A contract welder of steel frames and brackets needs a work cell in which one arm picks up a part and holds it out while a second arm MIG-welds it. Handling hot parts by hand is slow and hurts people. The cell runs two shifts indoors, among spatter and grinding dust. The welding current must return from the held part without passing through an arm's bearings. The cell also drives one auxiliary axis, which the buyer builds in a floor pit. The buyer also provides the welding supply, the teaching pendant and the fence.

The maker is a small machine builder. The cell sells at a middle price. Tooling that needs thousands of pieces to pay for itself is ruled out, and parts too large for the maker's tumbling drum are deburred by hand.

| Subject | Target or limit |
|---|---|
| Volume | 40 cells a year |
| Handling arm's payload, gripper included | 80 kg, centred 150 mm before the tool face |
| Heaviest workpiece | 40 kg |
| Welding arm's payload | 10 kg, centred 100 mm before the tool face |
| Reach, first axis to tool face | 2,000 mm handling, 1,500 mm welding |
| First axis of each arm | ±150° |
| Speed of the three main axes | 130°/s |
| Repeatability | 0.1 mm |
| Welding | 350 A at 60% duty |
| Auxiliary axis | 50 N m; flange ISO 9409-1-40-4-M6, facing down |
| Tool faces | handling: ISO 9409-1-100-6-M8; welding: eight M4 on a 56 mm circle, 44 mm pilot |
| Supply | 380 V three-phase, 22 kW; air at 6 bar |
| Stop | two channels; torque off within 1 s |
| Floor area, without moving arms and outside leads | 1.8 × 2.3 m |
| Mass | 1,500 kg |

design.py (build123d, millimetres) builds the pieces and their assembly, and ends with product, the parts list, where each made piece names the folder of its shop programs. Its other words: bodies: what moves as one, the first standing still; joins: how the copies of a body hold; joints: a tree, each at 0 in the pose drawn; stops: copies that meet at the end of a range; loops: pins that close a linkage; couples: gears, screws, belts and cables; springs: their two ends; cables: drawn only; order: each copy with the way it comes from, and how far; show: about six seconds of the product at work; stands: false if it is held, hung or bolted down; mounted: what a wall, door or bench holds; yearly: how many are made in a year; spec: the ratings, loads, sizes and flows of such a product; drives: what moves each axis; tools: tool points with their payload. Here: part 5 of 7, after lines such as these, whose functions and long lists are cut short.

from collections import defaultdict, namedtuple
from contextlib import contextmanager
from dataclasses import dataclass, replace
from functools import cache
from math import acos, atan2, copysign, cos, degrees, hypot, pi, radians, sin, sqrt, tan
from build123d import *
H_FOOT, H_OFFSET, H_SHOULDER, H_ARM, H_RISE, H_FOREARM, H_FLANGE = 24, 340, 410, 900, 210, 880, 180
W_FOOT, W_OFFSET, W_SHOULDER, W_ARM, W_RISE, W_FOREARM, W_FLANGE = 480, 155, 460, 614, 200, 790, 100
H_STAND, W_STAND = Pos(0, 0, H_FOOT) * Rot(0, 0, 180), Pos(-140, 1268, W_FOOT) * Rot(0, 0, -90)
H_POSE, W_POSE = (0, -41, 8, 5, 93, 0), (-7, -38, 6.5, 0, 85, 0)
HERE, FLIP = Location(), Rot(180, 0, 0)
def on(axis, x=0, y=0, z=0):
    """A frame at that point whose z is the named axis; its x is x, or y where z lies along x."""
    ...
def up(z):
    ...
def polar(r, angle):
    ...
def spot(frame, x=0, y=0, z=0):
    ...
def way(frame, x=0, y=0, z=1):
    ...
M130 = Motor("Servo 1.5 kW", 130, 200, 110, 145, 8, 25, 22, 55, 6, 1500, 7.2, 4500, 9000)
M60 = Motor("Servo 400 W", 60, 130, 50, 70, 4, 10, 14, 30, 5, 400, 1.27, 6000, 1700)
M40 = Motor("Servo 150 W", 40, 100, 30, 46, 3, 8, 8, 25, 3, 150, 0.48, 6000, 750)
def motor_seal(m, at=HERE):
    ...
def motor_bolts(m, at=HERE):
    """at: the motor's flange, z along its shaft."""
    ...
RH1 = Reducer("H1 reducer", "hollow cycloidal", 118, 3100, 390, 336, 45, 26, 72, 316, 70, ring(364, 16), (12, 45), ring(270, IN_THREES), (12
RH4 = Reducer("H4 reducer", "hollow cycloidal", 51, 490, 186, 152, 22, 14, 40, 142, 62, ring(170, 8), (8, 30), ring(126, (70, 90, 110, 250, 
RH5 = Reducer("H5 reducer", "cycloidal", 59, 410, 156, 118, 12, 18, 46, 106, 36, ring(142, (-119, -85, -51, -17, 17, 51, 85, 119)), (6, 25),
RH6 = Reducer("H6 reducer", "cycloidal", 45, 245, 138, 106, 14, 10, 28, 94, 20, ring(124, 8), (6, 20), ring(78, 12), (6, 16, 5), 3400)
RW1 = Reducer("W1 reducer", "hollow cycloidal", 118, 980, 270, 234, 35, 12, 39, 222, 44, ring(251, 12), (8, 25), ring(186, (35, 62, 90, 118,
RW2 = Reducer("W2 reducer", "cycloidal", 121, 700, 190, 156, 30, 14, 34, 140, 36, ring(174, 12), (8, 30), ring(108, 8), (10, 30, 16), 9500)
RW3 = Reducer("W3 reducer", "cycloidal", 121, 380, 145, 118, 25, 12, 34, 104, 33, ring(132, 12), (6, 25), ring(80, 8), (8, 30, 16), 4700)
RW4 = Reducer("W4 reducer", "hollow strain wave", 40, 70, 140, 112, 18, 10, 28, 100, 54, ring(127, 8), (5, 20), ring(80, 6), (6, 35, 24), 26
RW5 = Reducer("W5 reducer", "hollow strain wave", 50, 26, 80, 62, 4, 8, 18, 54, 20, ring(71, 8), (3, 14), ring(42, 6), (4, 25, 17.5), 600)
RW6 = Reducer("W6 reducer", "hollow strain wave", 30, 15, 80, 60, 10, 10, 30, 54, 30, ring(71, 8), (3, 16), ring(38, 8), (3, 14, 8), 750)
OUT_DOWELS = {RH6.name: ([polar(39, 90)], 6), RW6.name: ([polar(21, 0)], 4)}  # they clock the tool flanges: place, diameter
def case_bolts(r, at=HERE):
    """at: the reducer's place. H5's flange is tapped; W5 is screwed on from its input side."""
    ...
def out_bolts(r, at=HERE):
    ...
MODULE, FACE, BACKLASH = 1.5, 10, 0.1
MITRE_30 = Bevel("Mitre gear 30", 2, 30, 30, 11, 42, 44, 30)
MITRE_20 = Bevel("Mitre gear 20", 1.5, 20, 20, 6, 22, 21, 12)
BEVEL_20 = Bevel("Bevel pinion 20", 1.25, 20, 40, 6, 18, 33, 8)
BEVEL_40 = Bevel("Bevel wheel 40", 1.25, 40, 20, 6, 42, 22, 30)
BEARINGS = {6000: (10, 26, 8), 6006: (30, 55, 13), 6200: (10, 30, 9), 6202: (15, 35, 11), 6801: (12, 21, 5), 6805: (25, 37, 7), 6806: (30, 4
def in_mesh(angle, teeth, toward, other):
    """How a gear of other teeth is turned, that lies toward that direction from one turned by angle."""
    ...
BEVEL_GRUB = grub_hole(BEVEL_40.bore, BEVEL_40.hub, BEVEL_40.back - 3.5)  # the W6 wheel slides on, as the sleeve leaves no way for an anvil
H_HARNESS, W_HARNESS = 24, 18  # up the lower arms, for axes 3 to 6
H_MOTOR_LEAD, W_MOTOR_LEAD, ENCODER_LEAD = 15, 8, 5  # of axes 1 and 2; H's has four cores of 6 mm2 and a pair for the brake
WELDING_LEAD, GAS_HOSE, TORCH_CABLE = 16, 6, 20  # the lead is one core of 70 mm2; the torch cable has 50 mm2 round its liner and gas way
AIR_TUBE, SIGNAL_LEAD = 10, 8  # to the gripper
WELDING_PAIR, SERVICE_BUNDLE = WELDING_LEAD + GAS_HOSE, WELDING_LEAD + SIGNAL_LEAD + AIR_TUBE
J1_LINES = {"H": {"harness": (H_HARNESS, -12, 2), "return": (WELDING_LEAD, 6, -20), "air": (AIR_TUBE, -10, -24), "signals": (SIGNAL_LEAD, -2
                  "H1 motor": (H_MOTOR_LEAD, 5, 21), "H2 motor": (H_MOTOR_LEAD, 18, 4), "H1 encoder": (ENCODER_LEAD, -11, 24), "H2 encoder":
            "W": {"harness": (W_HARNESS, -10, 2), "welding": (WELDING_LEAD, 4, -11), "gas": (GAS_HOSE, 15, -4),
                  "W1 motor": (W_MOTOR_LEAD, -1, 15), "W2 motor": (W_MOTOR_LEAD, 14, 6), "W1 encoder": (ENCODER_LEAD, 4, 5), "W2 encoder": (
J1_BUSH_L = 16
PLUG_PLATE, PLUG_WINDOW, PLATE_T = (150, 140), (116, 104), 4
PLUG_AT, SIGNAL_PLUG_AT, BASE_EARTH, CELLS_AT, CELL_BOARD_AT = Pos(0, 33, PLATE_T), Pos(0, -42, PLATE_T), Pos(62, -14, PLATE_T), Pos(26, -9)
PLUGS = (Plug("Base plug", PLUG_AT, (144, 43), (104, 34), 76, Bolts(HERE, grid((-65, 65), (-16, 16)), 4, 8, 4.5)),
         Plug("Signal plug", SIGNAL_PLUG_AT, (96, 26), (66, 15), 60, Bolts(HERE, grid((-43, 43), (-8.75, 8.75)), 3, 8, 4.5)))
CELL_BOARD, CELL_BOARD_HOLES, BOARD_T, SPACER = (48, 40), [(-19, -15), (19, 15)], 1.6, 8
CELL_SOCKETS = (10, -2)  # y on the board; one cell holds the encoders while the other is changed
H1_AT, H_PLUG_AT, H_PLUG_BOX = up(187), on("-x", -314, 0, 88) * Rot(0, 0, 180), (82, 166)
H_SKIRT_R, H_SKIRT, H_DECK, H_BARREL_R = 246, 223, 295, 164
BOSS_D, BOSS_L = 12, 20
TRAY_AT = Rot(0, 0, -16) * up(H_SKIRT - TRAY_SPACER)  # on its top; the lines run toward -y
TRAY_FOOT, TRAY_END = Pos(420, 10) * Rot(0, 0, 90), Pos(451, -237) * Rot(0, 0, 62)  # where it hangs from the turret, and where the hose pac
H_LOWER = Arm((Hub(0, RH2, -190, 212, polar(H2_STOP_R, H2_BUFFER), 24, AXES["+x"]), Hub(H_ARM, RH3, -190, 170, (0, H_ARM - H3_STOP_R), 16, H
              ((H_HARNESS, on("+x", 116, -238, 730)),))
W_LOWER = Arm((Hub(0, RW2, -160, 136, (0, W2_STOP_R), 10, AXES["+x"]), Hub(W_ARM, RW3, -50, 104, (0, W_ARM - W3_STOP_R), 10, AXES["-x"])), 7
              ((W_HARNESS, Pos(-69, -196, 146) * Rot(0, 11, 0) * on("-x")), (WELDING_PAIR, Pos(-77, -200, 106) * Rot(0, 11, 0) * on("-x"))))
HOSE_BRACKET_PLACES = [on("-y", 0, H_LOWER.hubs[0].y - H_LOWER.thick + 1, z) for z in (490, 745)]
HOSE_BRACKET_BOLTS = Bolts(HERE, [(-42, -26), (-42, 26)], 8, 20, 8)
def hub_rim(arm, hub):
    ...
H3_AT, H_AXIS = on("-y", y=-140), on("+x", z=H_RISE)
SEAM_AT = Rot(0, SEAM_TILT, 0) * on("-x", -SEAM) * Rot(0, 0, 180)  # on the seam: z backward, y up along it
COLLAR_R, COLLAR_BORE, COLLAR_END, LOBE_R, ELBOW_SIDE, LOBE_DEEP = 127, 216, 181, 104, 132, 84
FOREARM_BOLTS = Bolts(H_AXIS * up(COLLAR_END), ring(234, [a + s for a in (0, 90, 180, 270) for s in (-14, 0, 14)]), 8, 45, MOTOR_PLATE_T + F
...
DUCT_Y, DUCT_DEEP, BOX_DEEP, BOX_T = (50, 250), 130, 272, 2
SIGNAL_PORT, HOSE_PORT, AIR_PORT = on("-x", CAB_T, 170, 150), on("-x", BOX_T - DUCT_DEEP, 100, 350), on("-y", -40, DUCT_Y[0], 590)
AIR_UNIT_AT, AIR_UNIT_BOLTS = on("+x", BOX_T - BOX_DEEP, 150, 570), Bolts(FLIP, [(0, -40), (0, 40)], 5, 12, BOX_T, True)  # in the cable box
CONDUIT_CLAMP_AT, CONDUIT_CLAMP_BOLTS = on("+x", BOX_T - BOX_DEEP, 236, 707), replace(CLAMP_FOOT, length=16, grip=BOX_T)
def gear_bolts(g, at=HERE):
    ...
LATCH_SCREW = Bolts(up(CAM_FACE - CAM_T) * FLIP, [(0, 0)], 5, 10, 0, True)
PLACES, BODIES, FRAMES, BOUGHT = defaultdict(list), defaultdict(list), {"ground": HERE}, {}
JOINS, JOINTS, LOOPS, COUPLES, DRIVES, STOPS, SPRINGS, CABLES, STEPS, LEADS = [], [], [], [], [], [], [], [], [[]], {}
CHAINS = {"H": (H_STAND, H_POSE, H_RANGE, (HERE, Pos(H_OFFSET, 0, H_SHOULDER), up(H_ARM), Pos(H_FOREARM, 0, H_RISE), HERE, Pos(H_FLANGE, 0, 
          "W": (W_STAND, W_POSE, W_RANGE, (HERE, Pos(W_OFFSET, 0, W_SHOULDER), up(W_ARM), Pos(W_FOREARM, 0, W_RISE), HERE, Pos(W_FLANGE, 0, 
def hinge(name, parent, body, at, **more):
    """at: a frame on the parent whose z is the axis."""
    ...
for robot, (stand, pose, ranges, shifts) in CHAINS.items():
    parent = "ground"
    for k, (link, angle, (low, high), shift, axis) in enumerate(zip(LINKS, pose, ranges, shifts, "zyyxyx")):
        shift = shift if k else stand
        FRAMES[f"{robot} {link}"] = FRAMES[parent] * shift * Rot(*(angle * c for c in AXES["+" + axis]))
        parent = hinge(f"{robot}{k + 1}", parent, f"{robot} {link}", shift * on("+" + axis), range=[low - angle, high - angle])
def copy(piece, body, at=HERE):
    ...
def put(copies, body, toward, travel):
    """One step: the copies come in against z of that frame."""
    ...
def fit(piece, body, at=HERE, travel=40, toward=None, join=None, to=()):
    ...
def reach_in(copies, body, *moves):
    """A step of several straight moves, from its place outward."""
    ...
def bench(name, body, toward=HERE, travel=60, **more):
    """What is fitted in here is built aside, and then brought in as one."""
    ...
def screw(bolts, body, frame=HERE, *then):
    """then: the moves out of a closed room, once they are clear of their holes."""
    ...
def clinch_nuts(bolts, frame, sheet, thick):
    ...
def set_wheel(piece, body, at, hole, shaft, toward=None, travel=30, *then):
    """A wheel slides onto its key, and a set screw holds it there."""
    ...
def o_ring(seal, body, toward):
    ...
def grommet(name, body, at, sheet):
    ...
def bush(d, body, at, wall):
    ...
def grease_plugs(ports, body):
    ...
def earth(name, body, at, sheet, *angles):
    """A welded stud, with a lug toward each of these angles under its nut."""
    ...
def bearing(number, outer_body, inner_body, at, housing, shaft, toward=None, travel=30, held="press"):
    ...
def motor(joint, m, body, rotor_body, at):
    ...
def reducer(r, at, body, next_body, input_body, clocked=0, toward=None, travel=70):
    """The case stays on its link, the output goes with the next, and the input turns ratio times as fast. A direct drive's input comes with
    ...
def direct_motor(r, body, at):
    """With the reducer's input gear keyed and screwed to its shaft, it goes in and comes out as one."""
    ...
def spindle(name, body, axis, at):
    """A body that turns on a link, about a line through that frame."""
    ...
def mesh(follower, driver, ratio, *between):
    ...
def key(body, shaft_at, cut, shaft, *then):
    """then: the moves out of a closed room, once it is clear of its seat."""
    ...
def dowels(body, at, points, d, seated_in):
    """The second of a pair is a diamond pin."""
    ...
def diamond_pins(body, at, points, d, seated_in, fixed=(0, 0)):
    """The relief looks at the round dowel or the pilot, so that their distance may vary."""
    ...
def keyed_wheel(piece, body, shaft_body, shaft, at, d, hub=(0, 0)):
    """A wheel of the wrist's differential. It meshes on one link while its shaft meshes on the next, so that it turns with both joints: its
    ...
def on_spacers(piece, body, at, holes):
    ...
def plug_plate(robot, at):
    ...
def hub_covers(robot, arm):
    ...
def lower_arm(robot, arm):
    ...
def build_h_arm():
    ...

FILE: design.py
def build_h_forearm():
    elbow, wrist = "H elbow", "H wrist"
    spindles = [spindle("H4 shaft", elbow, "+x", H_AXIS), spindle("H5 shaft", wrist, "+x", HERE), spindle("H6 shaft", wrist, "+x", HERE)]
    wheels = [spindles[0], spindle("H5 wheel", elbow, "+x", H_AXIS), spindle("H6 wheel", elbow, "+x", H_AXIS)]
    FRAMES.update({name: FRAMES[elbow] for name in spindles})
    rear, apex, starts = H_AXIS * FLIP, H_AXIS * up(H_FOREARM) * FLIP, [H_AXIS * up(s.start) for s in H_SHAFTS]
    shafts, keyseats = [f"{body}-1" for body in spindles], [shaft_keyseats(s) for s in H_SHAFTS]

    def mitre(k):
        """It is pressed home against its shaft's front bearing."""
        key(spindles[k], starts[k], keyseats[k][1], shafts[k])
        fit(H_SHAFTS[k].mitre.name, spindles[k], apex, 30, ALONG, "press", [shafts[k]])

    with bench("H forearm", elbow, ALONG, 260):
        forearm = fit("H forearm", elbow)
        grease_plugs(FOREARM_PORTS, elbow)
        with bench("H4 shaft", elbow, rear, 420):
            fit("H4 shaft", spindles[0], starts[0])
            bearing(6910, elbow, spindles[0], H_AXIS * up(OUTER_BEARING), forearm, shafts[0], rear, 40)
            key(spindles[0], starts[0], keyseats[0][0], shafts[0])
            fit("H4 wheel", spindles[0], starts[0], 20, rear, "press", [shafts[0]])
        fit("H4 shaft seal", elbow, H_AXIS * up(BULKHEAD - H4_SEAL[2]), 90, join="press", to=[forearm])
        key(spindles[0], starts[0], keyseats[0][1], shafts[0], (60, 0, 0))
        JOINS.append([reducer(RH4, H4_AT, elbow, wrist, spindles[0]), shafts[0], "press"])
        screw(case_bolts(RH4, H4_AT), elbow)
        with bench("inner shafts", elbow, ALONG, 520):
            fit("H5 shaft", spindles[1], starts[1])
            with bench("bearing sleeve", elbow, ALONG, 200):
                sleeve = fit("H5 bearing sleeve", wrist, ALONG)
                bearing(6006, wrist, spindles[1], H_AXIS * up(H_FOREARM + NECK_BEARING), sleeve, shafts[1])
            mitre(1)
            with bench("H6 shaft", elbow, ALONG, 700):
                fit("H6 shaft", spindles[2], starts[2])
                for k in (2, 1):
                    bearing(NOSE_BEARING, spindles[1], spindles[2], H_AXIS * up(H_SHAFTS[1].end - k * BEARINGS[NOSE_BEARING][2]), shafts[1], shafts[2], held="glue")
                fit("Shim ring 12", spindles[2], H_AXIS * up(H_SHAFTS[1].end), 20)
                mitre(2)
        fit("H wrist body", wrist, travel=260, toward=ALONG)
        screw(out_bolts(RH4, H4_OUT), wrist)
        grease_plugs([H5_INLET], wrist)
        for k in (1, 2):
            s, wheel_at = H_SHAFTS[k], starts[k] * up(wheel_end(H_SHAFTS[k]))
            bearing(H_SHAFTS[k - 1].seat, spindles[k - 1], spindles[k], starts[k - 1], shafts[k - 1], shafts[k], rear, 55, "glue")
            fit(f"Shim ring {s.d}", spindles[k], wheel_at, 45, rear)
            key(spindles[k], starts[k], keyseats[k][0], shafts[k], (-50, 0, 0))
            keyed_wheel(wheels[k], wheels[k], spindles[k], shafts[k], wheel_at * FLIP, s.d)
        fit("H motor plate", elbow, H_AXIS * up(COLLAR_END), toward=rear)
    screw(FOREARM_BOLTS, elbow)
    for k, (s, at) in enumerate(zip(H_SHAFTS, WRIST_MOTORS)):  # each motor goes in from behind, with its pinion
        at = H_AXIS * up(COLLAR_END) * at
        body = spindle(f"H{k + 4} rotor", elbow, "+x", at)
        turned = H_AXIS * Pos(*polar(GEAR_CENTRES, s.motor)) * Rot(0, 0, in_mesh(0, WHEEL_TEETH, s.motor, PINION_TEETH))
        with bench(f"H{k + 4} motor", elbow, rear, 420):
            motor(f"H{k + 4}", s.servo, elbow, body, at)
            PLACES[f"{s.servo.name} rotor"][-1] = FRAMES[elbow] * turned * up(at.position.X)
            o_ring(motor_seal(s.servo, at), elbow, at)
            pinion = set_wheel("Motor pinion", body, turned * up(s.start + wheel_end(s)) * (up(-FACE) if k else FLIP), PINION_GRUB, s.servo.shaft, at, 45)
        screw(motor_bolts(s.servo, at), elbow)
        mesh(body, wheels[k], -WHEEL_TEETH / PINION_TEETH, pinion, f"H{k + 4} wheel-1")
    fit("H elbow cover", elbow, SEAM_AT)
    screw(COVER_BOLTS, elbow, SEAM_AT)


def build_h_wrist():
    wrist, hand, tool = "H wrist", "H hand", "H tool"
    drum, drum_turn = spindle("H5 input", wrist, "+y", HERE), 180 / MITRE_30.teeth - H_POSE[3]
    with bench("H5 gearing", wrist, H5_AT, 70):
        gear = reducer(RH5, H5_AT, wrist, hand, drum, drum_turn)
        mitre = fit(MITRE_30.name, drum, on("-y") * Rot(0, 0, drum_turn), toward=LEFT, join="press", to=[gear])
    mesh("H5 shaft", drum, -1, f"{MITRE_30.name}-1", mitre)
    screw(case_bolts(RH5, H5_AT), wrist)

    # J6 is led round J5: mitre pair, cross shaft, three spur gears, second cross shaft, mitre pair
    first, idler, second = spindle("H6 cross shaft", wrist, "+y", HERE), spindle("H6 idler", hand, "+y", IDLER_AT), spindle("H6 second shaft", hand, "+y", SECOND_CROSS)
    last, half_tooth = spindle("H6 input", hand, "+x", HERE), 180 / MITRE_20.teeth
    idler_turn = in_mesh(half_tooth - H_POSE[3] - H_POSE[4], TRAIN_TEETH, 0, TRAIN_TEETH)
    second_turn = in_mesh(idler_turn, TRAIN_TEETH, 0, TRAIN_TEETH)

    def cross_shaft(body, link, at, housing):
        with bench(body, body, at, 100):
            shaft = fit("Cross shaft", body, at)
            for y, toward in zip(CROSS_BEARINGS, (at * FLIP, at)):
                bearing(6202, link, body, at * up(y), housing, shaft, toward, 40)
            for cut in CROSS_SHAFT[1]:
                key(body, at, cut, shaft)
            mitre = fit(MITRE_20.name, body, at, 20, at * FLIP, "press", [shaft])
        fit("Bore ring 35", link, FRAMES[link].inverse() * FRAMES[body] * at * up(CROSS_RING), join="snap", to=[housing])
        return shaft, mitre

    def train_gear(body, shaft_body, shaft, at):
        return keyed_wheel("Train gear", body, shaft_body, shaft, at * up(TRAIN_Y), 12, GEAR_HUB)

    places = [LEFT * Rot(0, 0, half_tooth - H_POSE[3]), IDLER_AT * Rot(0, 0, idler_turn), SECOND_CROSS * Rot(0, 0, second_turn)]
    first_shaft, first_mitre = cross_shaft(first, wrist, places[0], "H wrist body-1")
    with bench("H wrist head", hand, LEFT, 200):
        head = fit("H wrist head", hand)
        grease_plugs(HEAD_PORTS, hand)
        dowels(hand, LEFT * up(OVAL_Y[1]), OVAL_DOWELS, 4, head)
    bearing(6809, hand, wrist, LEFT * up(SUPPORT_BEARING), head, "H wrist body-1", travel=50)
    second_shaft, second_mitre = cross_shaft(second, hand, places[2], head)
    sun = spindle("H6 sun gear", hand, "+y", HERE)
    FRAMES[sun] = FRAMES[first]
    sun_gear = train_gear(sun, first, first_shaft, places[0])
    with bench(idler, hand, LEFT):  # both bearings are pressed on while the shaft stands on an anvil
        idler_shaft = fit("Idler shaft", idler, places[1])
        key(idler, places[1], IDLER_SHAFT[1][0], idler_shaft)
        idler_gear = train_gear(idler, idler, idler_shaft, places[1])
        bearing(6000, hand, idler, places[1] * up(IDLER_BEARINGS[0]), head, idler_shaft, on("-y"))
        bearing(6000, hand, idler, places[1] * up(IDLER_BEARINGS[1]), "H wrist cover-1", idler_shaft)
    second_gear = train_gear(second, second, second_shaft, places[2])
    fit("H wrist cover", hand, LEFT * up(OVAL_Y[1]))
    screw(OVAL_BOLTS, hand, LEFT * up(OVAL_Y[1]))
    dowels(hand, CHEEK_BOLTS.at, CHEEK_DOWELS, 6, head)
    fit("H wrist cheek", hand, toward=on("-y"))
    screw(out_bolts(RH5, H5_AT), hand)
    screw(CHEEK_BOLTS, hand)
    grease_plugs([H5_OUTLET], hand)
    with bench("H6 gearing", hand, ALONG, 70):
        gear = reducer(RH6, H6_AT, hand, tool, last, half_tooth - second_turn)
        mitre = fit(MITRE_20.name, last, ALONG * up(2 * TRAIN_STEP) * Rot(0, 0, half_tooth - second_turn), toward=on("-x"), join="press", to=[gear])
    screw(case_bolts(RH6, H6_AT), hand)
    mesh(second, last, -1, second_mitre, mitre)
    mesh(idler, second, -1, idler_gear, second_gear)
    mesh(sun, idler, -1, sun_gear, idler_gear)
    mesh("H6 shaft", first, 1, f"{MITRE_20.name}-1", first_mitre)
    diamond_pins(tool, ALONG * H6_OUT * up(RH6.height), *OUT_DOWELS[RH6.name], f"{RH6.name} output-1")
    fit("H tool flange", tool, ALONG)
    screw(out_bolts(RH6, ALONG * H6_OUT), tool)


CONTACT_JAWS = ("front jaw 1", "rear jaw 2")


def faced_jaw(piece, body, at):
    """A jaw with its facing bonded in."""
    jaw = fit(piece, body, at)
    fit("Jaw facing", body, at * FACING_AT, join="glue", to=[jaw])
    return jaw


def contact_jaw(body, at):
    """The part pushes the button flush; without a part, its lug stops it on the bush's end."""
    face = at * CONTACT_AT
    lug_at, button = face * CONTACT_BOLT.at * Rot(0, 0, 180), f"{body} contact"
    hinge(button, body, button, face, type="slide", range=[-CONTACT_STROKE, 0], holds_by="load")
    with bench(body, body, at):
        guide = fit("Contact bush", body, face, 100, join="glue", to=[faced_jaw("Contact jaw", body, at)])
        spring = fit("Contact spring", body, face * up(SPRING_SEAT))
        contact, lug = fit("Work contact", button, face, 100), fit("Welding lug", button, lug_at)
        screw(CONTACT_BOLT, button, face)
    SPRINGS.append({"copy": spring, "from": [body, spot(FRAMES[body] * face, z=SPRING_SEAT)], "to": [button, spot(FRAMES[body] * face, z=CONTACT_SEAT)]})
    STOPS.extend({"joint": button, "at": stop, "between": [piece, guide]} for stop, piece in ((-CONTACT_STROKE, contact), (0, lug)))
    LEADS[body] = button, [lug_at * on("+y", 0, 40, 8)]


def build_gripper():
    tool = "H tool"
    dowels(tool, ALONG, H_TOOL_DOWEL, 8, "H tool flange-1")
    fit("Gripper adapter", tool, ALONG)
    screw(H_TOOL_BOLTS, tool, ALONG)
    fit("Gripper beam", tool, ALONG)
    screw(BEAM_BOLTS, tool, ALONG)
    for at in LUG_PLACES:
        fit("Gripper lug", tool, ALONG * at)
        screw(LUG_BOLTS, tool, ALONG * at)
    fit("Hose end", tool, ALONG * HOSE_END_AT)
    screw(HOSE_END_BOLTS, tool, ALONG * HOSE_END_AT)
    for at in VALVE_PLACES:
        fit("Solenoid valve", tool, ALONG * at)
        screw(VALVE_BOLTS, tool, ALONG * at)
    for end, turned in (("rear", 0), ("front", 180)):
        at = ALONG * Rot(0, 0, turned) * Pos(0, -CLAMP_Y, BEAM_LOW)
        cylinder, sides = copy("Clamp cylinder", tool, at), {f"{end} jaw {k + 1}": at * Rot(0, 0, 180 * k) for k in range(2)}
        slides = []
        for body, side in sides.items():  # both slides of a clamp share one valve and move as one
            hinge(body, tool, body, side * PISTON_AT, type="slide", range=list(CLAMP_STROKE))
            slides.append(copy("Clamp slide", body, side))
            DRIVES.append({"joint": body, "by": [cylinder, slides[-1]], "rated": 565, "peak": 750, "speed": 100})
            STOPS.extend({"joint": body, "at": stop, "between": [slides[-1], cylinder]} for stop in CLAMP_STROKE)
        put([cylinder, copy("Clamp check valve", tool, ALONG * CHECK_PLACES[end]), *slides], tool, at, 40)
        screw(CLAMP_BOLTS, tool, at)
        plunger = hinge(f"{end} plunger", tool, f"{end} plunger", at, type="slide", range=[-PLUNGER_STROKE, 0], holds_by="load")
        sensor = put([copy("Part sensor", tool, at * up(CLAMP[2])), copy("Sensor plunger", plunger, at * up(CLAMP[2]))], tool, at, 15)
        STOPS.extend({"joint": plunger, "at": stop, "between": sensor[::-1]} for stop in (-PLUNGER_STROKE, 0))
        for body, side in sides.items():
            fit("Gripper finger", body, side * FINGER_AT)
            screw(FINGER_BOLTS, body, side * FINGER_AT)
            if body in CONTACT_JAWS:
                contact_jaw(body, side * FINGER_AT * up(FINGER[2]))
            else:
                with bench(body, body, side * FINGER_AT * up(FINGER[2])):
                    faced_jaw("Jaw block", body, side * FINGER_AT * up(FINGER[2]))
            put([copy("Jaw sleeve", body, side * FINGER_AT * Pos(x, y, FINGER[2])) for x, y in JAW_BOLTS.points], body, side, 70)
            screw(JAW_BOLTS, body, side * FINGER_AT * up(FINGER[2]))
        fit("Gripper end plate", tool, ALONG * Rot(0, 0, turned) * END_AT)
        screw(END_BOLTS, tool, ALONG * Rot(0, 0, turned) * END_AT)


def build_hose_pack():
    turret, arm, elbow = "H turret", "H lower arm", "H elbow"
    fit("Hose end", turret, TRAY_AT * TRAY_END)
    screw(HOSE_END_BOLTS, turret, TRAY_AT * TRAY_END)
    for k, at in enumerate(HOSE_BRACKET_PLACES):
        with bench(f"hose bracket {k + 1}", arm, at):
            fit("Hose bracket", arm, at)
            fit("Hose clamp", arm, at * LOW_CLAMP)
            screw(CLAMP_FOOT, arm, at * LOW_CLAMP)
        screw(HOSE_BRACKET_BOLTS, arm, at)
    ear = hub_rim(H_LOWER, H_LOWER.hubs[1]) * TOP_CLAMP
    fit("Hose clamp", arm, ear)
    screw(replace(CLAMP_FOOT, grip=4), arm, ear)
    fit("Boom block", elbow, BOOM_AT)
    fit("Hose boom", elbow, BOOM_AT)
    screw(BOOM_BOLTS, elbow)
    fit("Boom block", elbow, BOOM_AT * RING_POST)
    fit("Ring bracket", elbow, BOOM_AT * RING_POST * up(BOOM_BLOCK[2]))
    screw(RING_BOLTS, elbow, BOOM_AT, way(BOOM_AT, z=-BOOM), way(BOOM_AT, y=-120))
    put([copy("Lock nut M8", elbow, BOOM_AT * RING_POST * Pos(x, y, BOOM_BLOCK[2] + RING_T)) for x, y in RING_BOLTS.points], elbow, HERE, 20)
    fit("Hose ring", elbow, BOOM_AT * RING_AT)
    screw(replace(CLAMP_FOOT, grip=RING_T), elbow, BOOM_AT * RING_AT)


def build_w_arm():
    floor = W_STAND * up(-W_FOOT)
    with bench("pedestal", "ground"):
        foot = fit("Pedestal foot", "ground", floor)
        column = fit("Pedestal column", "ground", floor * up(PEDESTAL_T), join="weld", to=[foot])
        top = fit("Pedestal top", "ground", W_STAND, join="weld", to=[column])
    dowels("ground", W_STAND, W_FOOT_DOWELS, 12, top)
    bush(WELDING_PAIR, "ground", floor * up(PEDESTAL_T) * COLUMN_PORT.at, column)
    fit("W base", "ground", W_STAND)
    screw(W_FOOT_BOLTS, "ground", W_STAND)
    plug_plate("W", W_STAND * W_PLUG_AT)

    turret, elbow = "W turret", "W elbow"
    rotor = spindle("W1 rotor", turret, "+z", W1_MOTOR)
    reducer(RW1, W1_AT, "ground", turret, rotor)
    screw(case_bolts(RW1, W1_AT), "ground", W_STAND)
    fit("Stop buffer M16", "ground", W_STAND * W1_BUFFERS[0])
    with bench("W turret", turret):
        fit("W1 cable bush", turret, up(W_DECK), toward=FLIP, join="press", to=[fit("W turret", turret)])
        fit("Stop buffer M16", turret, W1_BUFFERS[1])
    grease_plugs(W1_PORTS + W2_PORTS, turret)
    screw(out_bolts(RW1, W1_AT), turret)
    direct_motor(RW1, turret, W1_MOTOR)

    rotor = spindle("W2 rotor", turret, "+y", W2_AT)
    reducer(RW2, W2_AT, turret, "W lower arm", rotor, travel=150)
    screw(case_bolts(RW2, W2_AT), turret)
    direct_motor(RW2, turret, W2_MOTOR)
    lower_arm("W", W_LOWER)

    rotor = spindle("W3 rotor", elbow, "+y", W3_AT)
    with bench("W elbow", elbow, LEFT):
        bush(W_HARNESS, elbow, W_ELBOW_PORT, fit("W elbow", elbow))
        grease_plugs(W3_PORTS, elbow)
        reducer(RW3, W3_AT, elbow, "W lower arm", rotor, travel=120)
        screw(case_bolts(RW3, W3_AT), elbow)
        direct_motor(RW3, elbow, W3_MOTOR)
    screw(out_bolts(RW3, up(W_ARM) * W3_AT), "W lower arm")
    hub_covers("W", W_LOWER)


def belt_motor(joint, m, link, axis, at, pulley_at):
    """A motor on its tension plate, with its pulley."""
    body = spindle(f"{joint} rotor", link, axis, at)
    with bench(f"{joint} motor", link, at, m.length + 40):
        fit(f"Tension plate {m.frame}", link, at)
        motor(joint, m, link, body, at)
        screw(motor_bolts(m, at), link)
        wheel = set_wheel(f"Motor pulley {m.frame}", body, at * pulley_at, PULLEY_GRUBS[f"Motor pulley {m.frame}"], m.shaft, at)
    screw(tension_bolts(m, at), link)
    return body, wheel


def belt(joint, link, at, rotor, driven, *wheels):
    STEPS[-1].append({"put": [copy(f"{joint} belt", link, at)], "in_place": "wound"})  # an endless belt, laid over its pulleys with the motor slid in
    COUPLES.append({"follows": rotor, "drive": driven, "between": list(wheels), "belt": f"{joint} belt-1"})

def build_w_forearm():
    elbow, fork, hand, tool = "W elbow", "W wrist", "W hand", "W tool"
    hollow = spindle("W4 input", elbow, "+x", W_AXIS)
    reducer(RW4, W4_AT, elbow, fork, hollow, 180 - W4_DIP, travel=170)
    screw(case_bolts(RW4, W4_AT), elbow)
    wheel = set_wheel("W4 pulley", hollow, W_AXIS * up(W_BELT_FLOOR - 24) * Rot(0, 0, 180 - W4_DIP), PULLEY_GRUBS["W4 pulley"], RW4.bore, on("-x"), 40, (-120, 0, 0))
    rotor, driver = belt_motor("W4", M60, elbow, "+x", W4_MOTOR, up(8))
    belt("W4", elbow, W_AXIS * up(W_BELT_FLOOR - 22) * Rot(0, 0, -W4_DIP), rotor, hollow, driver, wheel)
    fit("Terminal box", elbow, W_BOX_AT, 120)
    screw(BOX_BOLTS, elbow, W_BOX_AT, (0, 120, 0))
    fit("W neck cover", elbow, NECK_COVER_AT, 20)
    screw(NECK_COVER_BOLTS, elbow, NECK_COVER_AT)
    bracket = fit("W feeder bracket", elbow, toward=on("-x"))
    grommet("Torch grommet", elbow, W_BACK_AT, bracket)
    screw(BELT_COVER_BOLTS, elbow)
    put([copy(piece, elbow, FEEDER_AT) for piece in ("Wire feeder", "Feeder door", "Feed rolls")], elbow, HERE, 160)
    screw(FEEDER_BOLTS, elbow, HERE, (-160, 0, 0))
    for bolts in (FEEDER_DOOR_BOLTS, FEED_ROLL_BOLTS):
        screw(bolts, elbow, FEEDER_AT)
    fit("W forearm tube", fork, ALONG)
    screw(out_bolts(RW4, W4_OUT), fork, ALONG)
    with bench("W fork", fork, ALONG):
        casting = fit("W fork", fork)
        fit("Cable guide bush", fork, CABLE_GUIDE_AT * up(-GUIDE_BUSH[2]), join="press", to=[casting])
    screw(FORK_BOLTS, fork, ALONG)

    with bench("W wrist housing", hand, travel=120):
        wrist = fit("W wrist housing", hand)
        guard = fit("W gear guard", hand, travel=60, toward=on("-x"), join="glue", to=[wrist])
        screw(LINER_BOLTS, hand)
        fit("Sleeve seal", hand, LINER_BOLTS.at * up(LINER_T), 60, join="glue", to=[guard])
        grease_plugs(W6_PORTS, hand)
    with bench("trunnion", hand, on("-y")):
        pin = fit("W trunnion", hand, TRUNNION_BOLT.at)
        bearing(6805, fork, hand, on("-y", y=-TRUNNION_BEARING), casting, pin, LEFT)
    screw(TRUNNION_BOLT, hand)
    wave, cross, last = spindle("W5 input", fork, "+y", HERE), spindle("W6 cross shaft", hand, "+y", HERE), spindle("W6 input", hand, "+x", HERE)
    with bench(cross, hand, LEFT, 80):
        shaft = fit("W cross shaft", cross, LEFT)
        bearing(6200, hand, cross, LEFT * up(PINION_BEARING), wrist, shaft, on("-y"))
        key(cross, LEFT, W_CROSS_SHAFT[1][0], shaft)
        pinion = fit(BEVEL_20.name, cross, LEFT, 20, on("-y"), "press", [shaft])
    with bench("W5 gearing", fork, LEFT, 70):  # the anvil reaches the input through the output's bore
        stub = reducer(RW5, W5_AT, fork, hand, wave, toward=LEFT)
        fit("Needle bearing", wave, LEFT * up(BELT_PLANES[0] + PULLEY_W - NEEDLES[2]), join="press", to=[stub])
    screw(case_bolts(RW5, W5_AT), fork)
    screw(out_bolts(RW5, W5_AT), hand)
    wheel = set_wheel("W5 pulley", wave, LEFT * up(BELT_PLANES[0]), PULLEY_GRUBS["W5 pulley"], RW5.bore)
    key(cross, LEFT, W_CROSS_SHAFT[1][1], shaft)
    outer_wheel = set_wheel("W6 pulley", cross, LEFT * up(BELT_PLANES[1]), PULLEY_GRUBS["W6 pulley"], 10)
    for joint, at, pulley_at, driven, big, y in (("W5", W5_MOTOR, up(BELT_PLANES[0] - BELT_FLOOR), wave, wheel, BELT_PLANES[0]), ("W6", W6_MOTOR, up(BELT_PLANES[1] + PULLEY_W - BELT_FLOOR) * FLIP, cross, outer_wheel, BELT_PLANES[1])):
        rotor, driver = belt_motor(joint, M40, fork, "+y", at, pulley_at)
        belt(joint, fork, LEFT * up(y + 2) * Rot(0, 0, 180), rotor, driven, driver, big)
    with bench("W motor cover", fork):
        cover = fit("W motor cover", fork)
        for x, z in COWL_BOLTS.points:
            fit("Weld boss", fork, COWL_BOLTS.at * Pos(x, z, -BOSS_L), 25, join="weld", to=[cover])
    reach_in(STEPS[-1].pop()["put"], fork, (138, 0, 0), (0, 0, 120))  # down between the cheeks, then back over the motors
    screw(COWL_BOLTS, fork)
    fit("W side cover", fork, LEFT * up(FORK_LEFT))
    screw(SIDE_COVER_BOLTS, fork, LEFT * up(FORK_LEFT))
    with bench("W6 gearing", hand, ALONG):
        reducer(RW6, W6_AT, hand, tool, last, 180 / BEVEL_40.teeth)
        mesh(cross, last, -BEVEL_40.teeth / BEVEL_20.teeth, pinion, set_wheel(BEVEL_40.name, last, ALONG * Rot(0, 0, 180 / BEVEL_40.teeth), BEVEL_GRUB, BEVEL_40.bore, on("-x")))
    screw(case_bolts(RW6, W6_AT), hand)
    flange_bolts = out_bolts(RW6, W6_AT * up(-W_FLANGE))
    diamond_pins(tool, flange_bolts.at, *OUT_DOWELS[RW6.name], f"{RW6.name} output-1")
    flange = fit("W tool flange", tool, ALONG)
    screw(flange_bolts, tool)
    diamond_pins(tool, ALONG, W_TOOL_DOWEL, 4, flange)
    put([*(copy(f"Torch {part}", tool, ALONG) for part in ("sensor", "holder", "neck")), copy("Torch nozzle", tool, ALONG * NECK_END)], tool, ALONG, 20)
    for s in (-1, 1):
        screw(replace(W_TOOL_BOLTS, points=[p for p in W_TOOL_BOLTS.points if s * p[0] > 0]), tool, ALONG, (35, 0, 0), (0, 90 * s, 0))


def build_cabinet():
    ground, at, front = "ground", CABINET_AT, CABINET_AT * FRONT
    door = hinge("door", ground, "door", at * DOOR_HINGE_AT, range=[0, 180], holds_by="hand", lifts_off=True, after={"latch": 90})
    latch_at = front * LATCH_AT * Pos(0, 40)
    latch = hinge("latch", door, "latch", latch_at, holds_by=["Latch handle-1", "Latch body-1"])  # stops inside it allow only a quarter turn
    with bench("cabinet", ground, on("+x")):
        sole = fit("Cabinet sole", ground, at)
        skids = [fit("Cabinet skid", ground, at * Pos(2, y, SOLE_T + SKID[1] / 2), 110, join="weld", to=[sole]) for y in SKID_Y]
        floor = fit("Cabinet floor", ground, at, join="weld", to=skids)
        for place in CABINET_JUNCTIONS:
            for x, y in JUNCTION_BOLTS.points:
                fit("Weld boss", ground, at * place * Pos(x, y, -BOSS_L), 25, join="weld", to=[floor])
        with bench("roof", ground):
            roof = fit("Cabinet roof", ground, at, join="weld", to=[floor])
            for y in RAIL_Y:
                fit("Mounting rail", ground, at * BACK_PLATE * Pos(y, 0), 25, join="weld", to=[roof])
        with bench("left side", ground, on("-y")):
            left = fit("Cabinet left side", ground, at, join="weld", to=[floor, roof])
            for bolts in HINGE_SIDE:
                clinch_nuts(bolts, at, left, CAB_T)
        with bench("right side", ground, LEFT):
            right = fit("Cabinet right side", ground, at, join="weld", to=[floor, roof])
            for place in FANS.values():
                clinch_nuts(FAN_BOLTS, at * place, right, CAB_T)
            clinch_nuts(RESISTOR_BOLTS, at * RESISTOR_AT, right, CAB_T)
        lintel = fit("Door lintel", ground, at, toward=on("+x"), join="weld", to=[roof])
        jambs = [fit("Door jamb", ground, at * Pos(FRAME_X - FRAME_T / 2, y), toward=on("+x"), join="weld", to=[side]) for side, y in ((left, CAB_T + JAMB / 2), (right, CAB_W - CAB_T - JAMB / 2))]
        duct, box = (fit(piece, ground, at, toward=on("-x"), join="weld", to=[roof]) for piece in ("Cable duct", "Cable box"))
        fit("Conduit rest", ground, at, toward=on("-x"), join="weld", to=[duct])
        for z in HINGE_Z:
            fit("Door hinge pin", ground, at * DOOR_HINGE_AT * up(z), toward=on("+x"), join="weld", to=[right])
    for x, y in SOLE_ANCHORS:
        reach_in([copy("Floor anchor", ground, at * Pos(x, y))], ground, (0, 0, 10), (80, 0, 0))
    for place in CABINET_JUNCTIONS:
        reach_in([copy("Harness junction", ground, at * place)], ground, (0, 0, 120), (400, 0, 0))
        screw(JUNCTION_BOLTS, ground, at * place, (0, 0, 120), (400, 0, 0))
    earth("floor", ground, at * EARTH_STUDS["floor"], floor, 270)
    earth("back", ground, at * EARTH_STUDS["back"], roof, 140, 40)
    for name, port, sheet in (("Signal grommet", SIGNAL_PORT, roof), ("Hose grommet", HOSE_PORT, duct)):
        grommet(name, ground, at * port, sheet)
    fit("Air elbow", ground, at * AIR_PORT, 60)
    reach_in([copy("Panel nut", ground, at * AIR_PORT * up(-BOX_T) * FLIP)], ground, (0, 20, 0), (0, 0, 300))
    fit("Air service unit", ground, at * AIR_UNIT_AT, 360, HERE)
    screw(AIR_UNIT_BOLTS, ground, at * AIR_UNIT_AT)
    fit("Hose clamp", ground, at * CONDUIT_CLAMP_AT, 160, HERE)
    screw(CONDUIT_CLAMP_BOLTS, ground, at * CONDUIT_CLAMP_AT)
    with bench("mounting plate", ground, on("+x"), 720):
        fit("Mounting plate", ground, at)
        for g in SWITCHGEAR:
            for x, y in g.places:
                place = at * BACK_PLATE * Pos(x, y, PLATE_T)
                fit(g.name, ground, place)
                screw(gear_bolts(g, place), ground)
        on_spacers("Brake board", ground, at * BRAKE_BOARD_AT, BRAKE_BOARD_HOLES)
    screw(BACK_PLATE_BOLTS, ground, at)
    for piece, place in SIDE_CONTROLS.items():
        fit(piece, ground, at * place, 50)
        reach_in([copy("Panel nut", ground, at * place * up(-CAB_T) * FLIP)], ground, (0, -60, 0), (200, 0, 0))
    grommet("Signal grommet", ground, at * RESISTOR_AT * RESISTOR_PORT, right)
    fit("Braking resistor", ground, at * RESISTOR_AT)
    screw(RESISTOR_BOLTS, ground, at * RESISTOR_AT)
    fit("Door seal", ground, at, toward=on("+x"), join="glue", to=[lintel, floor, *jambs])
    put([copy(f"Cable gland {d}", ground, at * GLAND_SLOPE * Pos(0, y)) for y, d in zip(GLAND_Y, GLAND_CABLES)], ground, GLAND_SLOPE, 12)
    reach_in([copy(f"Gland nut M{GLAND_THREADS[d]}", ground, at * GLAND_SLOPE * Pos(0, y, -CAB_T) * FLIP) for y, d in zip(GLAND_Y, GLAND_CABLES)], ground, way(GLAND_SLOPE, z=-180), (240, 0, 0))
    with bench("door", door, turn={"at": spot(at * DOOR_HINGE_AT), "axis": [0, 0, 1], "angle": 170}):
        leaf = fit("Cabinet door", door, front)
        earth("door", door, at * EARTH_STUDS["door"], leaf, 90)
        for z in HINGE_Z:
            fit("Door hinge eye", door, at * DOOR_HINGE_AT * up(z), toward=on("+x"), join="weld", to=[leaf])
        put([copy("Latch body", door, front * LATCH_AT), copy("Latch handle", latch, latch_at)], door, front, 30)
        fit("Panel nut", door, latch_at * up(-CAB_T) * FLIP, 25)
        fit("Latch cam", latch, latch_at, 10, latch_at * FLIP)
        screw(LATCH_SCREW, latch, latch_at)
    with bench("control strip", ground, front, 80):
        strip = fit("Control strip", ground, front)
        for bolts in STRIP_BOLTS:
            fit("Weld boss", ground, at * bolts.at * up(-BOSS_L), 25, join="weld", to=[strip])
        for bolts in HINGE_FRONT:
            clinch_nuts(bolts, at, strip, CAB_T)
        earth("strip", ground, at * EARTH_STUDS["strip"], strip, 90)
        fit("Strip seal", ground, at, toward=LEFT, join="glue", to=[strip])
        for piece, z in CONTROLS.items():
            heads = {"Main switch": ["Main switch knob"], "Stop button": ["Stop button head"]}.get(piece, [])
            put([copy(name, ground, front * Pos(CONTROL_Y, z)) for name in (piece, *heads)], ground, front, 70)
            fit("Panel nut", ground, front * Pos(CONTROL_Y, z, -CAB_T) * FLIP, 65)
    JOINS.append(["Main switch knob-1", "Main switch-1", "press"])
    for z, side, face in zip(HINGE_Z, HINGE_SIDE, HINGE_FRONT):
        fit("Corner hinge", ground, at * Pos(CAB_D, 0, z), toward=on("-y"))
        screw(side, ground, at)
        screw(face, ground, at)
    for bolts in STRIP_BOLTS:
        to_fan = FANS["Inlet fan"].position - bolts.at.position
        screw(bolts, ground, at, (to_fan.X, 0, to_fan.Z), (0, CAB_W, 0))
    for piece, place in FANS.items():
        fit(piece, ground, at * place, 50)
        screw(FAN_BOLTS, ground, at * place)


def build_gear_motor():
    with bench("guard", "ground"):
        foot = fit("Drive foot", "ground", DRIVE_AT)
        for x, y in POST_POINTS:
            fit("Guard post", "ground", DRIVE_AT * Pos(x, y, DRIVE_FOOT_T), join="weld", to=[foot])
    put([copy("Floor anchor long", "ground", DRIVE_AT * Pos(x, y)) for x, y in DRIVE_ANCHORS], "ground", HERE, 30)
    output, rotor, at = spindle("track", "ground", "+z", DRIVE_AT), spindle("track rotor", "ground", "+z", DRIVE_AT), DRIVE_AT * up(DRIVE_FOOT_T)  # what its flange drives lies under the floor
    _, flange, sun = put([copy("Gearhead", "ground", at), copy("Gearhead output", output, at), copy("Gearhead input", rotor, DRIVE_AT * DRIVE_MOTOR)], "ground", HERE, 320)
    COUPLES.append({"follows": rotor, "drive": output, "ratio": GEARHEAD_RATIO, "between": [sun, flange], "unit": True})
    screw(GEARHEAD_BOLTS, "ground", DRIVE_AT, (0, 0, 280))
    motor(output, M130, "ground", rotor, DRIVE_AT * DRIVE_MOTOR)
    screw(motor_bolts(M130, DRIVE_MOTOR), "ground", DRIVE_AT)
    fit("Guard plate", "ground", DRIVE_AT * up(GUARD_Z))
    screw(GUARD_BOLTS, "ground", DRIVE_AT)


for stage in (build_h_arm, build_h_forearm, build_h_wrist, build_gripper, build_hose_pack, build_w_arm, build_w_forearm, build_cabinet, build_gear_motor):
    stage()


# ================================================================ cables and hoses
def via(body, *points, frame=HERE):
    """Points of a cable's way on a body; three more numbers give its direction there."""
    return [(body, spot(FRAMES[body] * frame, *p[:3]), way(FRAMES[body] * frame, *p[3:]) if p[3:] else None) for p in points]


def out_of(body, at):
    return via(body, (0, 0, 0, 0, 0, 1), frame=at)


def into(body, at):
    return via(body, (0, 0, 0, 0, 0, -1), frame=at)


def passing(body, at, z0, z1):
    """Straight through a port."""
    return via(body, (0, 0, z0, 0, 0, z1 - z0), (0, 0, z1, 0, 0, z1 - z0), frame=at)


def course(runs):
    """Body, place and direction at each point; where no direction is given, it lies between the two chords."""
    points = [p for run in runs for p in run]
    chords = [(Vector(b[1]) - Vector(a[1])).normalized() for a, b in zip(points, points[1:])]
    return [(body, Vector(at), (Vector(w) if w else chords[max(k - 1, 0)] + chords[min(k, len(chords) - 1)]).normalized()) for k, (body, at, w) in enumerate(points)]


def cable(d, *runs, finish="black rubber"):
    CABLES.append({"d": d, "finish": finish, "through": [[body, *([round(v, 4) for v in vector] for vector in (at, w))] for body, at, w in course(runs)]})


def motor_leads(joint, power, encoder, sizes=(8, 5)):
    """The power and brake lead, and the encoder's, from their junction to the motor's two sockets."""
    body, sockets = LEADS[joint]
    for d, run, socket in zip(sizes, (power, encoder), sockets):
        cable(d, run, into(body, socket))


def terminal(name, k=0, upper=False, x=0, y=0):
    g = next(g for g in SWITCHGEAR if g.name == name)
    return CABINET_AT * BACK_PLATE * Pos(*g.places[k], PLATE_T) * Pos(x, (0.3 if upper else -0.3) * g.h + y, g.d)


def control(name, behind, x=0):
    return CABINET_AT * FRONT * Pos(CONTROL_Y + x, CONTROLS[name], -CAB_T - behind) * FLIP


def link(d, a, b, stands=0, sags=0):
    """A wire between two terminals in the cabinet; it stands so far in front of the cabinet's back halfway."""
    middle = (a.position + b.position) / 2
    cable(d, out_of("ground", a), via("ground", (CABINET_AT.position.X + stands, middle.Y, middle.Z - sags)) if stands else [], into("ground", b))


def in_cabinet(*points):
    return via("ground", *points, frame=CABINET_AT)


def through_gland(k):
    return passing("ground", CABINET_AT * GLAND_SLOPE * Pos(0, GLAND_Y[k]), -10, 28)


def under_cabinet(k, y):
    return through_gland(k) + in_cabinet((CAB_D - 14, GLAND_Y[k], 76, 0, 0, -1), (CAB_D - 32, GLAND_Y[k], 32, -1, 0, -1), (CAB_D - 76, GLAND_Y[k], 14, -1, 0, 0), (10, y, 14, -1, 0, 0))


def plug_entry(plate, p):
    return into("ground", plate * p.at * on("+x", p.insert[0] / 2 + 6, 0, p.high - 22))


def plug_back(plate, p, x=0):
    return plate * p.at * Pos(x, 0, -16) * FLIP


H_PLATE, W_PLATE = H_STAND * H_PLUG_AT, W_STAND * W_PLUG_AT
CORE = 6.5  # one insulated core of 10 mm2, for 50 A
SERVICES = {"return": (-9, 0), "signals": (3, 0), "air": (12, 0)}  # across conduit and hose pack: the welding current's return is warm, and lies apart from the air tube
WELDING_INLET = W_STAND * up(PEDESTAL_T - W_FOOT) * COLUMN_PORT.at


def wire_switchgear():
    board, modules = CABINET_AT * BRAKE_BOARD_AT * up(SPACER + BOARD_T), [("Power module", 0), *(("Servo module", k) for k in range(6))]
    for phase in (-1, 0, 1):
        link(CORE, control("Main switch", 46 + 8 * phase) * on("+y", y=11), terminal("Line filter", x=14 * phase), 420, 60 - 10 * phase)
        link(CORE, terminal("Line filter", upper=True, x=-8 * phase), terminal("Contactor", 0, True, 8 * phase), 178 + 8 * phase)
        link(CORE, *(terminal("Contactor", k, x=8 * phase, y=6 * phase) for k in range(2)), 169)
        link(CORE, terminal("Contactor", 1, True, 8 * phase), terminal("Power module", x=8 * phase + 8), 300 - 8 * phase)
    link(6, terminal("Line filter", upper=True, x=-22), terminal("Power supply", upper=True), 240)
    for a, b in zip(modules, modules[1:]):
        for y in (-4.5, 4.5):  # DC link
            link(CORE, terminal(*a, True, 11, y), terminal(*b, True, -11, y), 290)
        link(7, terminal(*a, True, 4), terminal(*b, True, -4), 298)  # 24 V, field bus and both channels of safe torque-off
    cable(14, out_of("ground", terminal("Power module", upper=True, x=-8)), in_cabinet((424, 240, 426), (458, 635, 403)), passing("ground", CABINET_AT * RESISTOR_AT * RESISTOR_PORT, -6, 24))  # braking resistor and its thermal switch
    link(5, terminal("Servo module", 5, True, 10), terminal("Controller", upper=True), 295)
    link(5, terminal("Power supply", upper=True, x=20), terminal("Controller"), 300)
    for k, (name, behind) in enumerate((("Power lamp", 40), ("Key switch", 40), ("Pendant socket", 20))):
        link(5, control(name, behind, 3), terminal("Controller", x=8 + 8 * k, y=4))
    for k, at in enumerate(FANS.values()):
        link(4, terminal("Power supply", x=-10 - 10 * k), CABINET_AT * at * up(-40) * FLIP, 370)

    # Stop circuit
    link(4, terminal("Power supply", y=-5), terminal("Safety relay", x=10, y=-5), 200)
    link(5, control("Stop button", 45), terminal("Safety relay"))
    link(5, control("Pendant socket", 20, -4), terminal("Safety relay", x=-10, y=-4))  # the pendant's stop button
    link(4, control("Pendant socket", 20) * Pos(0, -6), terminal("Safety relay", x=-10, y=4))  # its enabling switch, on inputs of its own
    link(4, control("Key switch", 40, -4), terminal("Safety relay", x=-19, y=4))  # the mode: gates, or enabling switch
    for k, (name, behind) in enumerate((("Reset button", 40), ("Gate socket", 20))):
        link(4 + k, CABINET_AT * SIDE_CONTROLS[name] * up(-CAB_T - behind) * FLIP, terminal("Safety relay", x=19, y=4 - 8 * k))
    link(4, terminal("Safety relay", upper=True, x=12), terminal("Controller", x=-24, y=5), 330)  # instant contacts: the stop input
    link(5, terminal("Safety relay", upper=True, x=5, y=5), terminal("Power module", upper=True, x=-20), 400)  # delayed contacts: safe torque-off
    for k in range(2):  # each contactor's coil on a delayed contact, and its mirror contact in the feedback loop
        link(4, terminal("Safety relay", upper=True, x=-3 - 8 * k, y=-5), terminal("Contactor", k, True, 16, -5), 196 - 39 * k, 12 - 12 * k)
    # The brakes' 24 V passes the auxiliary contacts of both contactors, then the brake board, then each module's own output
    link(4, terminal("Power supply", x=20, y=-5), terminal("Contactor", x=-16, y=-6), 240, 20)
    link(4, terminal("Contactor", x=12, y=-6), terminal("Contactor", 1, x=-12, y=6), 157)
    link(4, terminal("Contactor", 1, x=16, y=-6), board * Pos(-48, 0), 230, 50)
    link(4, terminal("Controller", x=-16), board * Pos(0, 33), 275, 60)
    for chain, y in ((modules[:4], 14), (modules[4:], -14)):
        link(4, board * Pos(48, y), terminal(*chain[-1], x=24), 290)
        for a, b in zip(chain, chain[1:]):
            link(4, terminal(*b, x=-24), terminal(*a, x=24), 277)

    # The feeder drive's 24 V passes two instant contacts of the safety relay in series
    link(5, terminal("Power supply", upper=True, x=-20, y=-5), terminal("Safety relay", upper=True, x=20, y=-5), 190)
    link(5, terminal("Safety relay", upper=True, x=20, y=5), terminal("Feeder drive", upper=True, x=-8), 230, -30)
    link(4, terminal("Controller", x=20, y=-5), terminal("Feeder drive", upper=True, x=8), 280, 10)

def wire_cabinet():
    ground = "ground"
    cable(GLAND_CABLES[6], out_of(ground, control("Main switch", 60)), in_cabinet((505, 278, 514), (540, 613, 308)), under_cabinet(6, 660))  # mains

    # Protective earth: from the mains lead to the bar, and on to body, strip and door; from the body to both bases
    lug = lambda name, k=0: into(LEADS[name][0], LEADS[name][1][k])
    from_back = [out_of(ground, at) for at in LEADS["back"][1]]
    for run in ((out_of(ground, control("Main switch", 54) * on("+x", 11)), into(ground, terminal("Earth bar", upper=True))),
                (out_of(ground, terminal("Earth bar")), lug("floor")),
                (out_of(ground, terminal("Earth bar", x=-10)), in_cabinet((560, 200, 235)), lug("strip")),
                (out_of(ground, terminal("Earth bar", x=10)), in_cabinet((392, 565, 225), (560, 720, 130), (620, 760, 215)), lug("door")),
                (from_back[0], via(ground, (20, 780, 60), (-60, 520, 120), (-58, 410, 121, 0, -1, 0), (60, 360, 135), (310, 270, 90)), lug("H base")),
                (from_back[1], via(ground, (0, 940, 30), (-330, 950, 20), (-425, 1200, 20), (-425, 1480, 200), (-340, 1492, 570)), lug("W base"))):
        cable(CORE, *run, finish="#b4c820 plastic")

    # Each module's motor cable and encoder cable meet those of its arm at a junction, and go on from there to the base's two plugs
    for k in range(6):
        motors = [(H_MOTOR_LEAD, -14, 0), (H_MOTOR_LEAD, 2, 0)] if k == 0 else [(14 if k == 1 else 12, -9, 0)]  # H1 and H2 have a cable each; the other axes share theirs in pairs
        for n, (d, x, strip) in enumerate((*motors, (7, 15, 1))):
            cable(d, out_of(ground, terminal("Servo module", k, x=x)), into(ground, CABINET_AT * CABINET_JUNCTIONS[k // 3 * 2 + strip] * Pos(40 * (k % 3 - 1) - 24 * n, 0, JUNCTION[2])))
    onward, inward = ([CABINET_AT * at * Rot(0, 0, a) * on("+x", JUNCTION[0] / 2, 0, 36) for at in CABINET_JUNCTIONS] for a in (0, 180))
    cable(GLAND_CABLES[0], out_of(ground, onward[0]), in_cabinet((572, 71, 176)), through_gland(0), in_cabinet((714, 109, 57), (718, 221, 23), (625, 297, 27), (238, 151, 88), (0, 76, 20, -1, 0, 0)),
          via(ground, (-25, 601, 41), (-50, 410, 98, 0, -1, 0), (125, 243, 148), (305, 190, 153)), plug_entry(H_PLATE, PLUGS[0]), finish="#6c7074 rubber")
    cable(GLAND_CABLES[3], out_of(ground, onward[1]), in_cabinet((521, 350, 174)), under_cabinet(3, 190),
          via(ground, (-71, 552, 43), (-73, 410, 98, 0, -1, 0), (59, 262, 85), (289, 240, 84)), plug_entry(H_PLATE, PLUGS[1]), finish="#6c7074 rubber")
    cable(GLAND_CABLES[4], out_of(ground, onward[2]), in_cabinet((508, 428, 169)), under_cabinet(4, 400),
          via(ground, (-300, 978, 20), (-402, 1200, 20), (-402, 1480, 200), (-305, 1550, 598)), plug_entry(W_PLATE, PLUGS[0]), finish="#8c9094 rubber")
    cable(GLAND_CABLES[5], out_of(ground, onward[3]), in_cabinet((537, 519, 165)), under_cabinet(5, 424),
          via(ground, (-294, 1002, 20), (-380, 1200, 20), (-380, 1480, 200), (-313, 1512, 529)), plug_entry(W_PLATE, PLUGS[1]), finish="#6aa848 rubber")
    for plate in (H_PLATE, W_PLATE):  # cells to their board, and board to the encoders' plug
        board = plate * CELL_BOARD_AT * up(SPACER + BOARD_T)
        for cell, row in zip((11.5, -11.5), CELL_SOCKETS):
            for y, finish in ((0, "#c01820 plastic"), (-2.5, "black plastic")):
                cable(1.5, out_of(ground, plate * CELLS_AT * Pos(-20, cell + 1.25 + y, 17)), via(ground, (4, row + y, 30), frame=board), into(ground, board * Pos(-19, row + y)), finish=finish)
        cable(2, out_of(ground, board * Pos(19, -11)), via(ground, (17, 0, 38), (10, 24, 30), frame=board), into(ground, plug_back(plate, PLUGS[1], -22)))
        cable(10, out_of(ground, plug_back(plate, PLUGS[0], 18)), via(ground, (20, -4, -58), frame=plate), into(ground, plug_back(plate, PLUGS[1], 22)))  # the harness's encoder pairs branch off at its end
    power, encoder = LEADS["track"][1]
    cable(GLAND_CABLES[2], out_of(ground, terminal("Power module", x=-12)), under_cabinet(2, 150),
          via(ground, (-10, 600, 8), (100, 480, 8), (380, 412, 9), (552, 160, 29), (544, -110, 96), (584, -244, 186)), into(ground, power), finish="#c8501c rubber")
    cable(GLAND_CABLES[1], out_of(ground, terminal("Power module", x=-26)), under_cabinet(1, 132),
          via(ground, (7, 600, 6), (105, 498, 7), (390, 428, 6), (565, 162, 25), (556, -129, 132), (587, -215, 227)), into(ground, encoder))

    # Air and signals for the gripper, and the welding current's return, meet in the duct; a fixed conduit takes them into the plinth
    service, hose = CABINET_AT * AIR_UNIT_AT, CABINET_AT * HOSE_PORT
    cable(12, out_of(ground, CABINET_AT * AIR_PORT * up(-16) * FLIP), into(ground, service * Pos(0, 20, 66)))
    cable(32, out_of(ground, CABINET_AT * AIR_PORT * on("-y", 0, -30, 20)), via(ground, (-14, 596, 380), (-78, 582, 240), (-150, 592, 60), (-260, 640, 17, -1, 0.5, 0)))  # air supply
    cable(AIR_TUBE, out_of(ground, service * on("-x", -28, 20, 40)), in_cabinet((-192, 71, 561), (-67, 90, 440)), via(ground, (0, 10, -10, 0, 0, 1), frame=hose))
    cable(SIGNAL_LEAD, out_of(ground, terminal("Controller", x=-24, y=-4)), in_cabinet((283, 585, 243), (116, 176, 144)), passing(ground, CABINET_AT * SIGNAL_PORT * Pos(-3.5, 0), -20, 8),
          in_cabinet((-60, 130, 290)), via(ground, (10, -4, -10, 0, 0, 1), frame=hose))
    cable(4, out_of(ground, terminal("Controller", x=-8)), in_cabinet((201, 640, 265), (109, 189, 173)), passing(ground, CABINET_AT * SIGNAL_PORT * Pos(4, -3), -20, 8),
          in_cabinet((-70, 170, 300), (-100, 120, 480), (-210, 92, 525)), into(ground, service * on("-x", -28, 2, 40)))  # pressure switch
    cable(HOSE_D, passing(ground, hose, -10, 8), via(ground, (-280, 680, 322, -1, 0.1, 0), (-400, 715, 322, -1, 0.5, 0), (-653, 874, 277), (-708, 733, 51), (-338, 523, 92)), passing(ground, PLINTH_PORTS[1], 12, -10))

    # To the welding supply: the return lead, the feeder drive's control lead, the safety relay's lead, and a conduit with current and gas
    cable(WELDING_LEAD, via(ground, (-7, -7, -10, 0, 0, -1), frame=hose), in_cabinet((-15, 75, 91), (-78, 141, 46)), via(ground, (-198, 785, 96), (-310, 840, 9, -1, 0.3, 0)))
    cable(5, out_of(ground, terminal("Feeder drive", x=8)), in_cabinet((220, 600, 170), (120, 210, 140)), passing(ground, CABINET_AT * SIGNAL_PORT * Pos(3.5, 3), -20, 8),
          via(ground, (10, 760, 80), (-110, 772, 4), (-314, 826, 4, -1, 0.3, 0)))
    cable(4, out_of(ground, terminal("Safety relay", x=-19, y=-4)), in_cabinet((170, 270, 230), (100, 180, 150)), passing(ground, CABINET_AT * SIGNAL_PORT * Pos(-1, 6.5), -20, 8),
          via(ground, (10, 750, 70), (-110, 762, 4), (-317, 816, 4, -1, 0.3, 0)))  # both channels of the supply's safe stop
    cable(8, out_of(ground, terminal("Feeder drive", x=-8)), in_cabinet((228, 507, 122)), into(ground, inward[2]))  # feeder motor, tacho and gas valve
    cable(4, out_of(ground, terminal("Controller", x=8, y=-5)), in_cabinet((298, 664, 333), (238, 539, 185)), into(ground, inward[3]))  # collision sensor
    cable(HOSE_D, via(ground, (-300, 880, 25, 1, -0.3, 0), (-139, 776, 211)), via(ground, (0, -17, HOSE_OFF, 0, 1, 0), (0, 17, HOSE_OFF, 0, 1, 0), frame=CABINET_AT * CONDUIT_CLAMP_AT),
          via(ground, (-126, 923, 838, 0.14, 1, 0), (-110, 1040, 720, 0, 0, -1), (-40, 968, 381), (-161, 978, 224)), via(ground, (0, 0, 24, 0, 0, -1), frame=WELDING_INLET))

    pendant = CABINET_AT * FRONT * Pos(CONTROL_Y, CONTROLS["Pendant socket"])
    cable(9, out_of(ground, pendant * up(58)), via(ground, (880, 740, 225), (900, 1200, 5)), finish="#a01c30 rubber")  # lead to the pendant
    cable(2, via(ground, (0, -19, 3, 0, -1, 0), (-2, -62, 14, 0, -1, 0), frame=pendant), finish="steel")
    cable(26, via(ground, (-2, -62, 14), (-2, -78, 14), frame=pendant), finish="chrome")  # the socket's dust cap on its chain
    cable(30, via(ground, (450, 578, 696), (456, 630, 700), (450, 700, 696), (440, 800, 698), (450, 894, 712)), finish="#f06428 rubber")


def through_j1(robot, line, below, *above):
    """A line from the base up the hollow first axis, where it is free to twist, and on from the turret's bush."""
    (d, x, y), (r, at, deck) = J1_LINES[robot][line], {"H": (RH1, H1_AT, H_DECK), "W": (RW1, W1_AT, W_DECK)}[robot]
    cable(d, below, via("ground", (x, y, -r.pilot_length, 0, 0, 1), frame=CHAINS[robot][0] * at), passing(f"{robot} turret", Pos(x, y, deck), -J1_BUSH_L, 0), *above)


def from_plug(robot, plug, x, *points):
    return out_of("ground", plug_back({"H": H_PLATE, "W": W_PLATE}[robot], PLUGS[plug], x)) + via("ground", *points, frame=CHAINS[robot][0])


def socket(joint, k):
    return into(LEADS[joint][0], LEADS[joint][1][k])
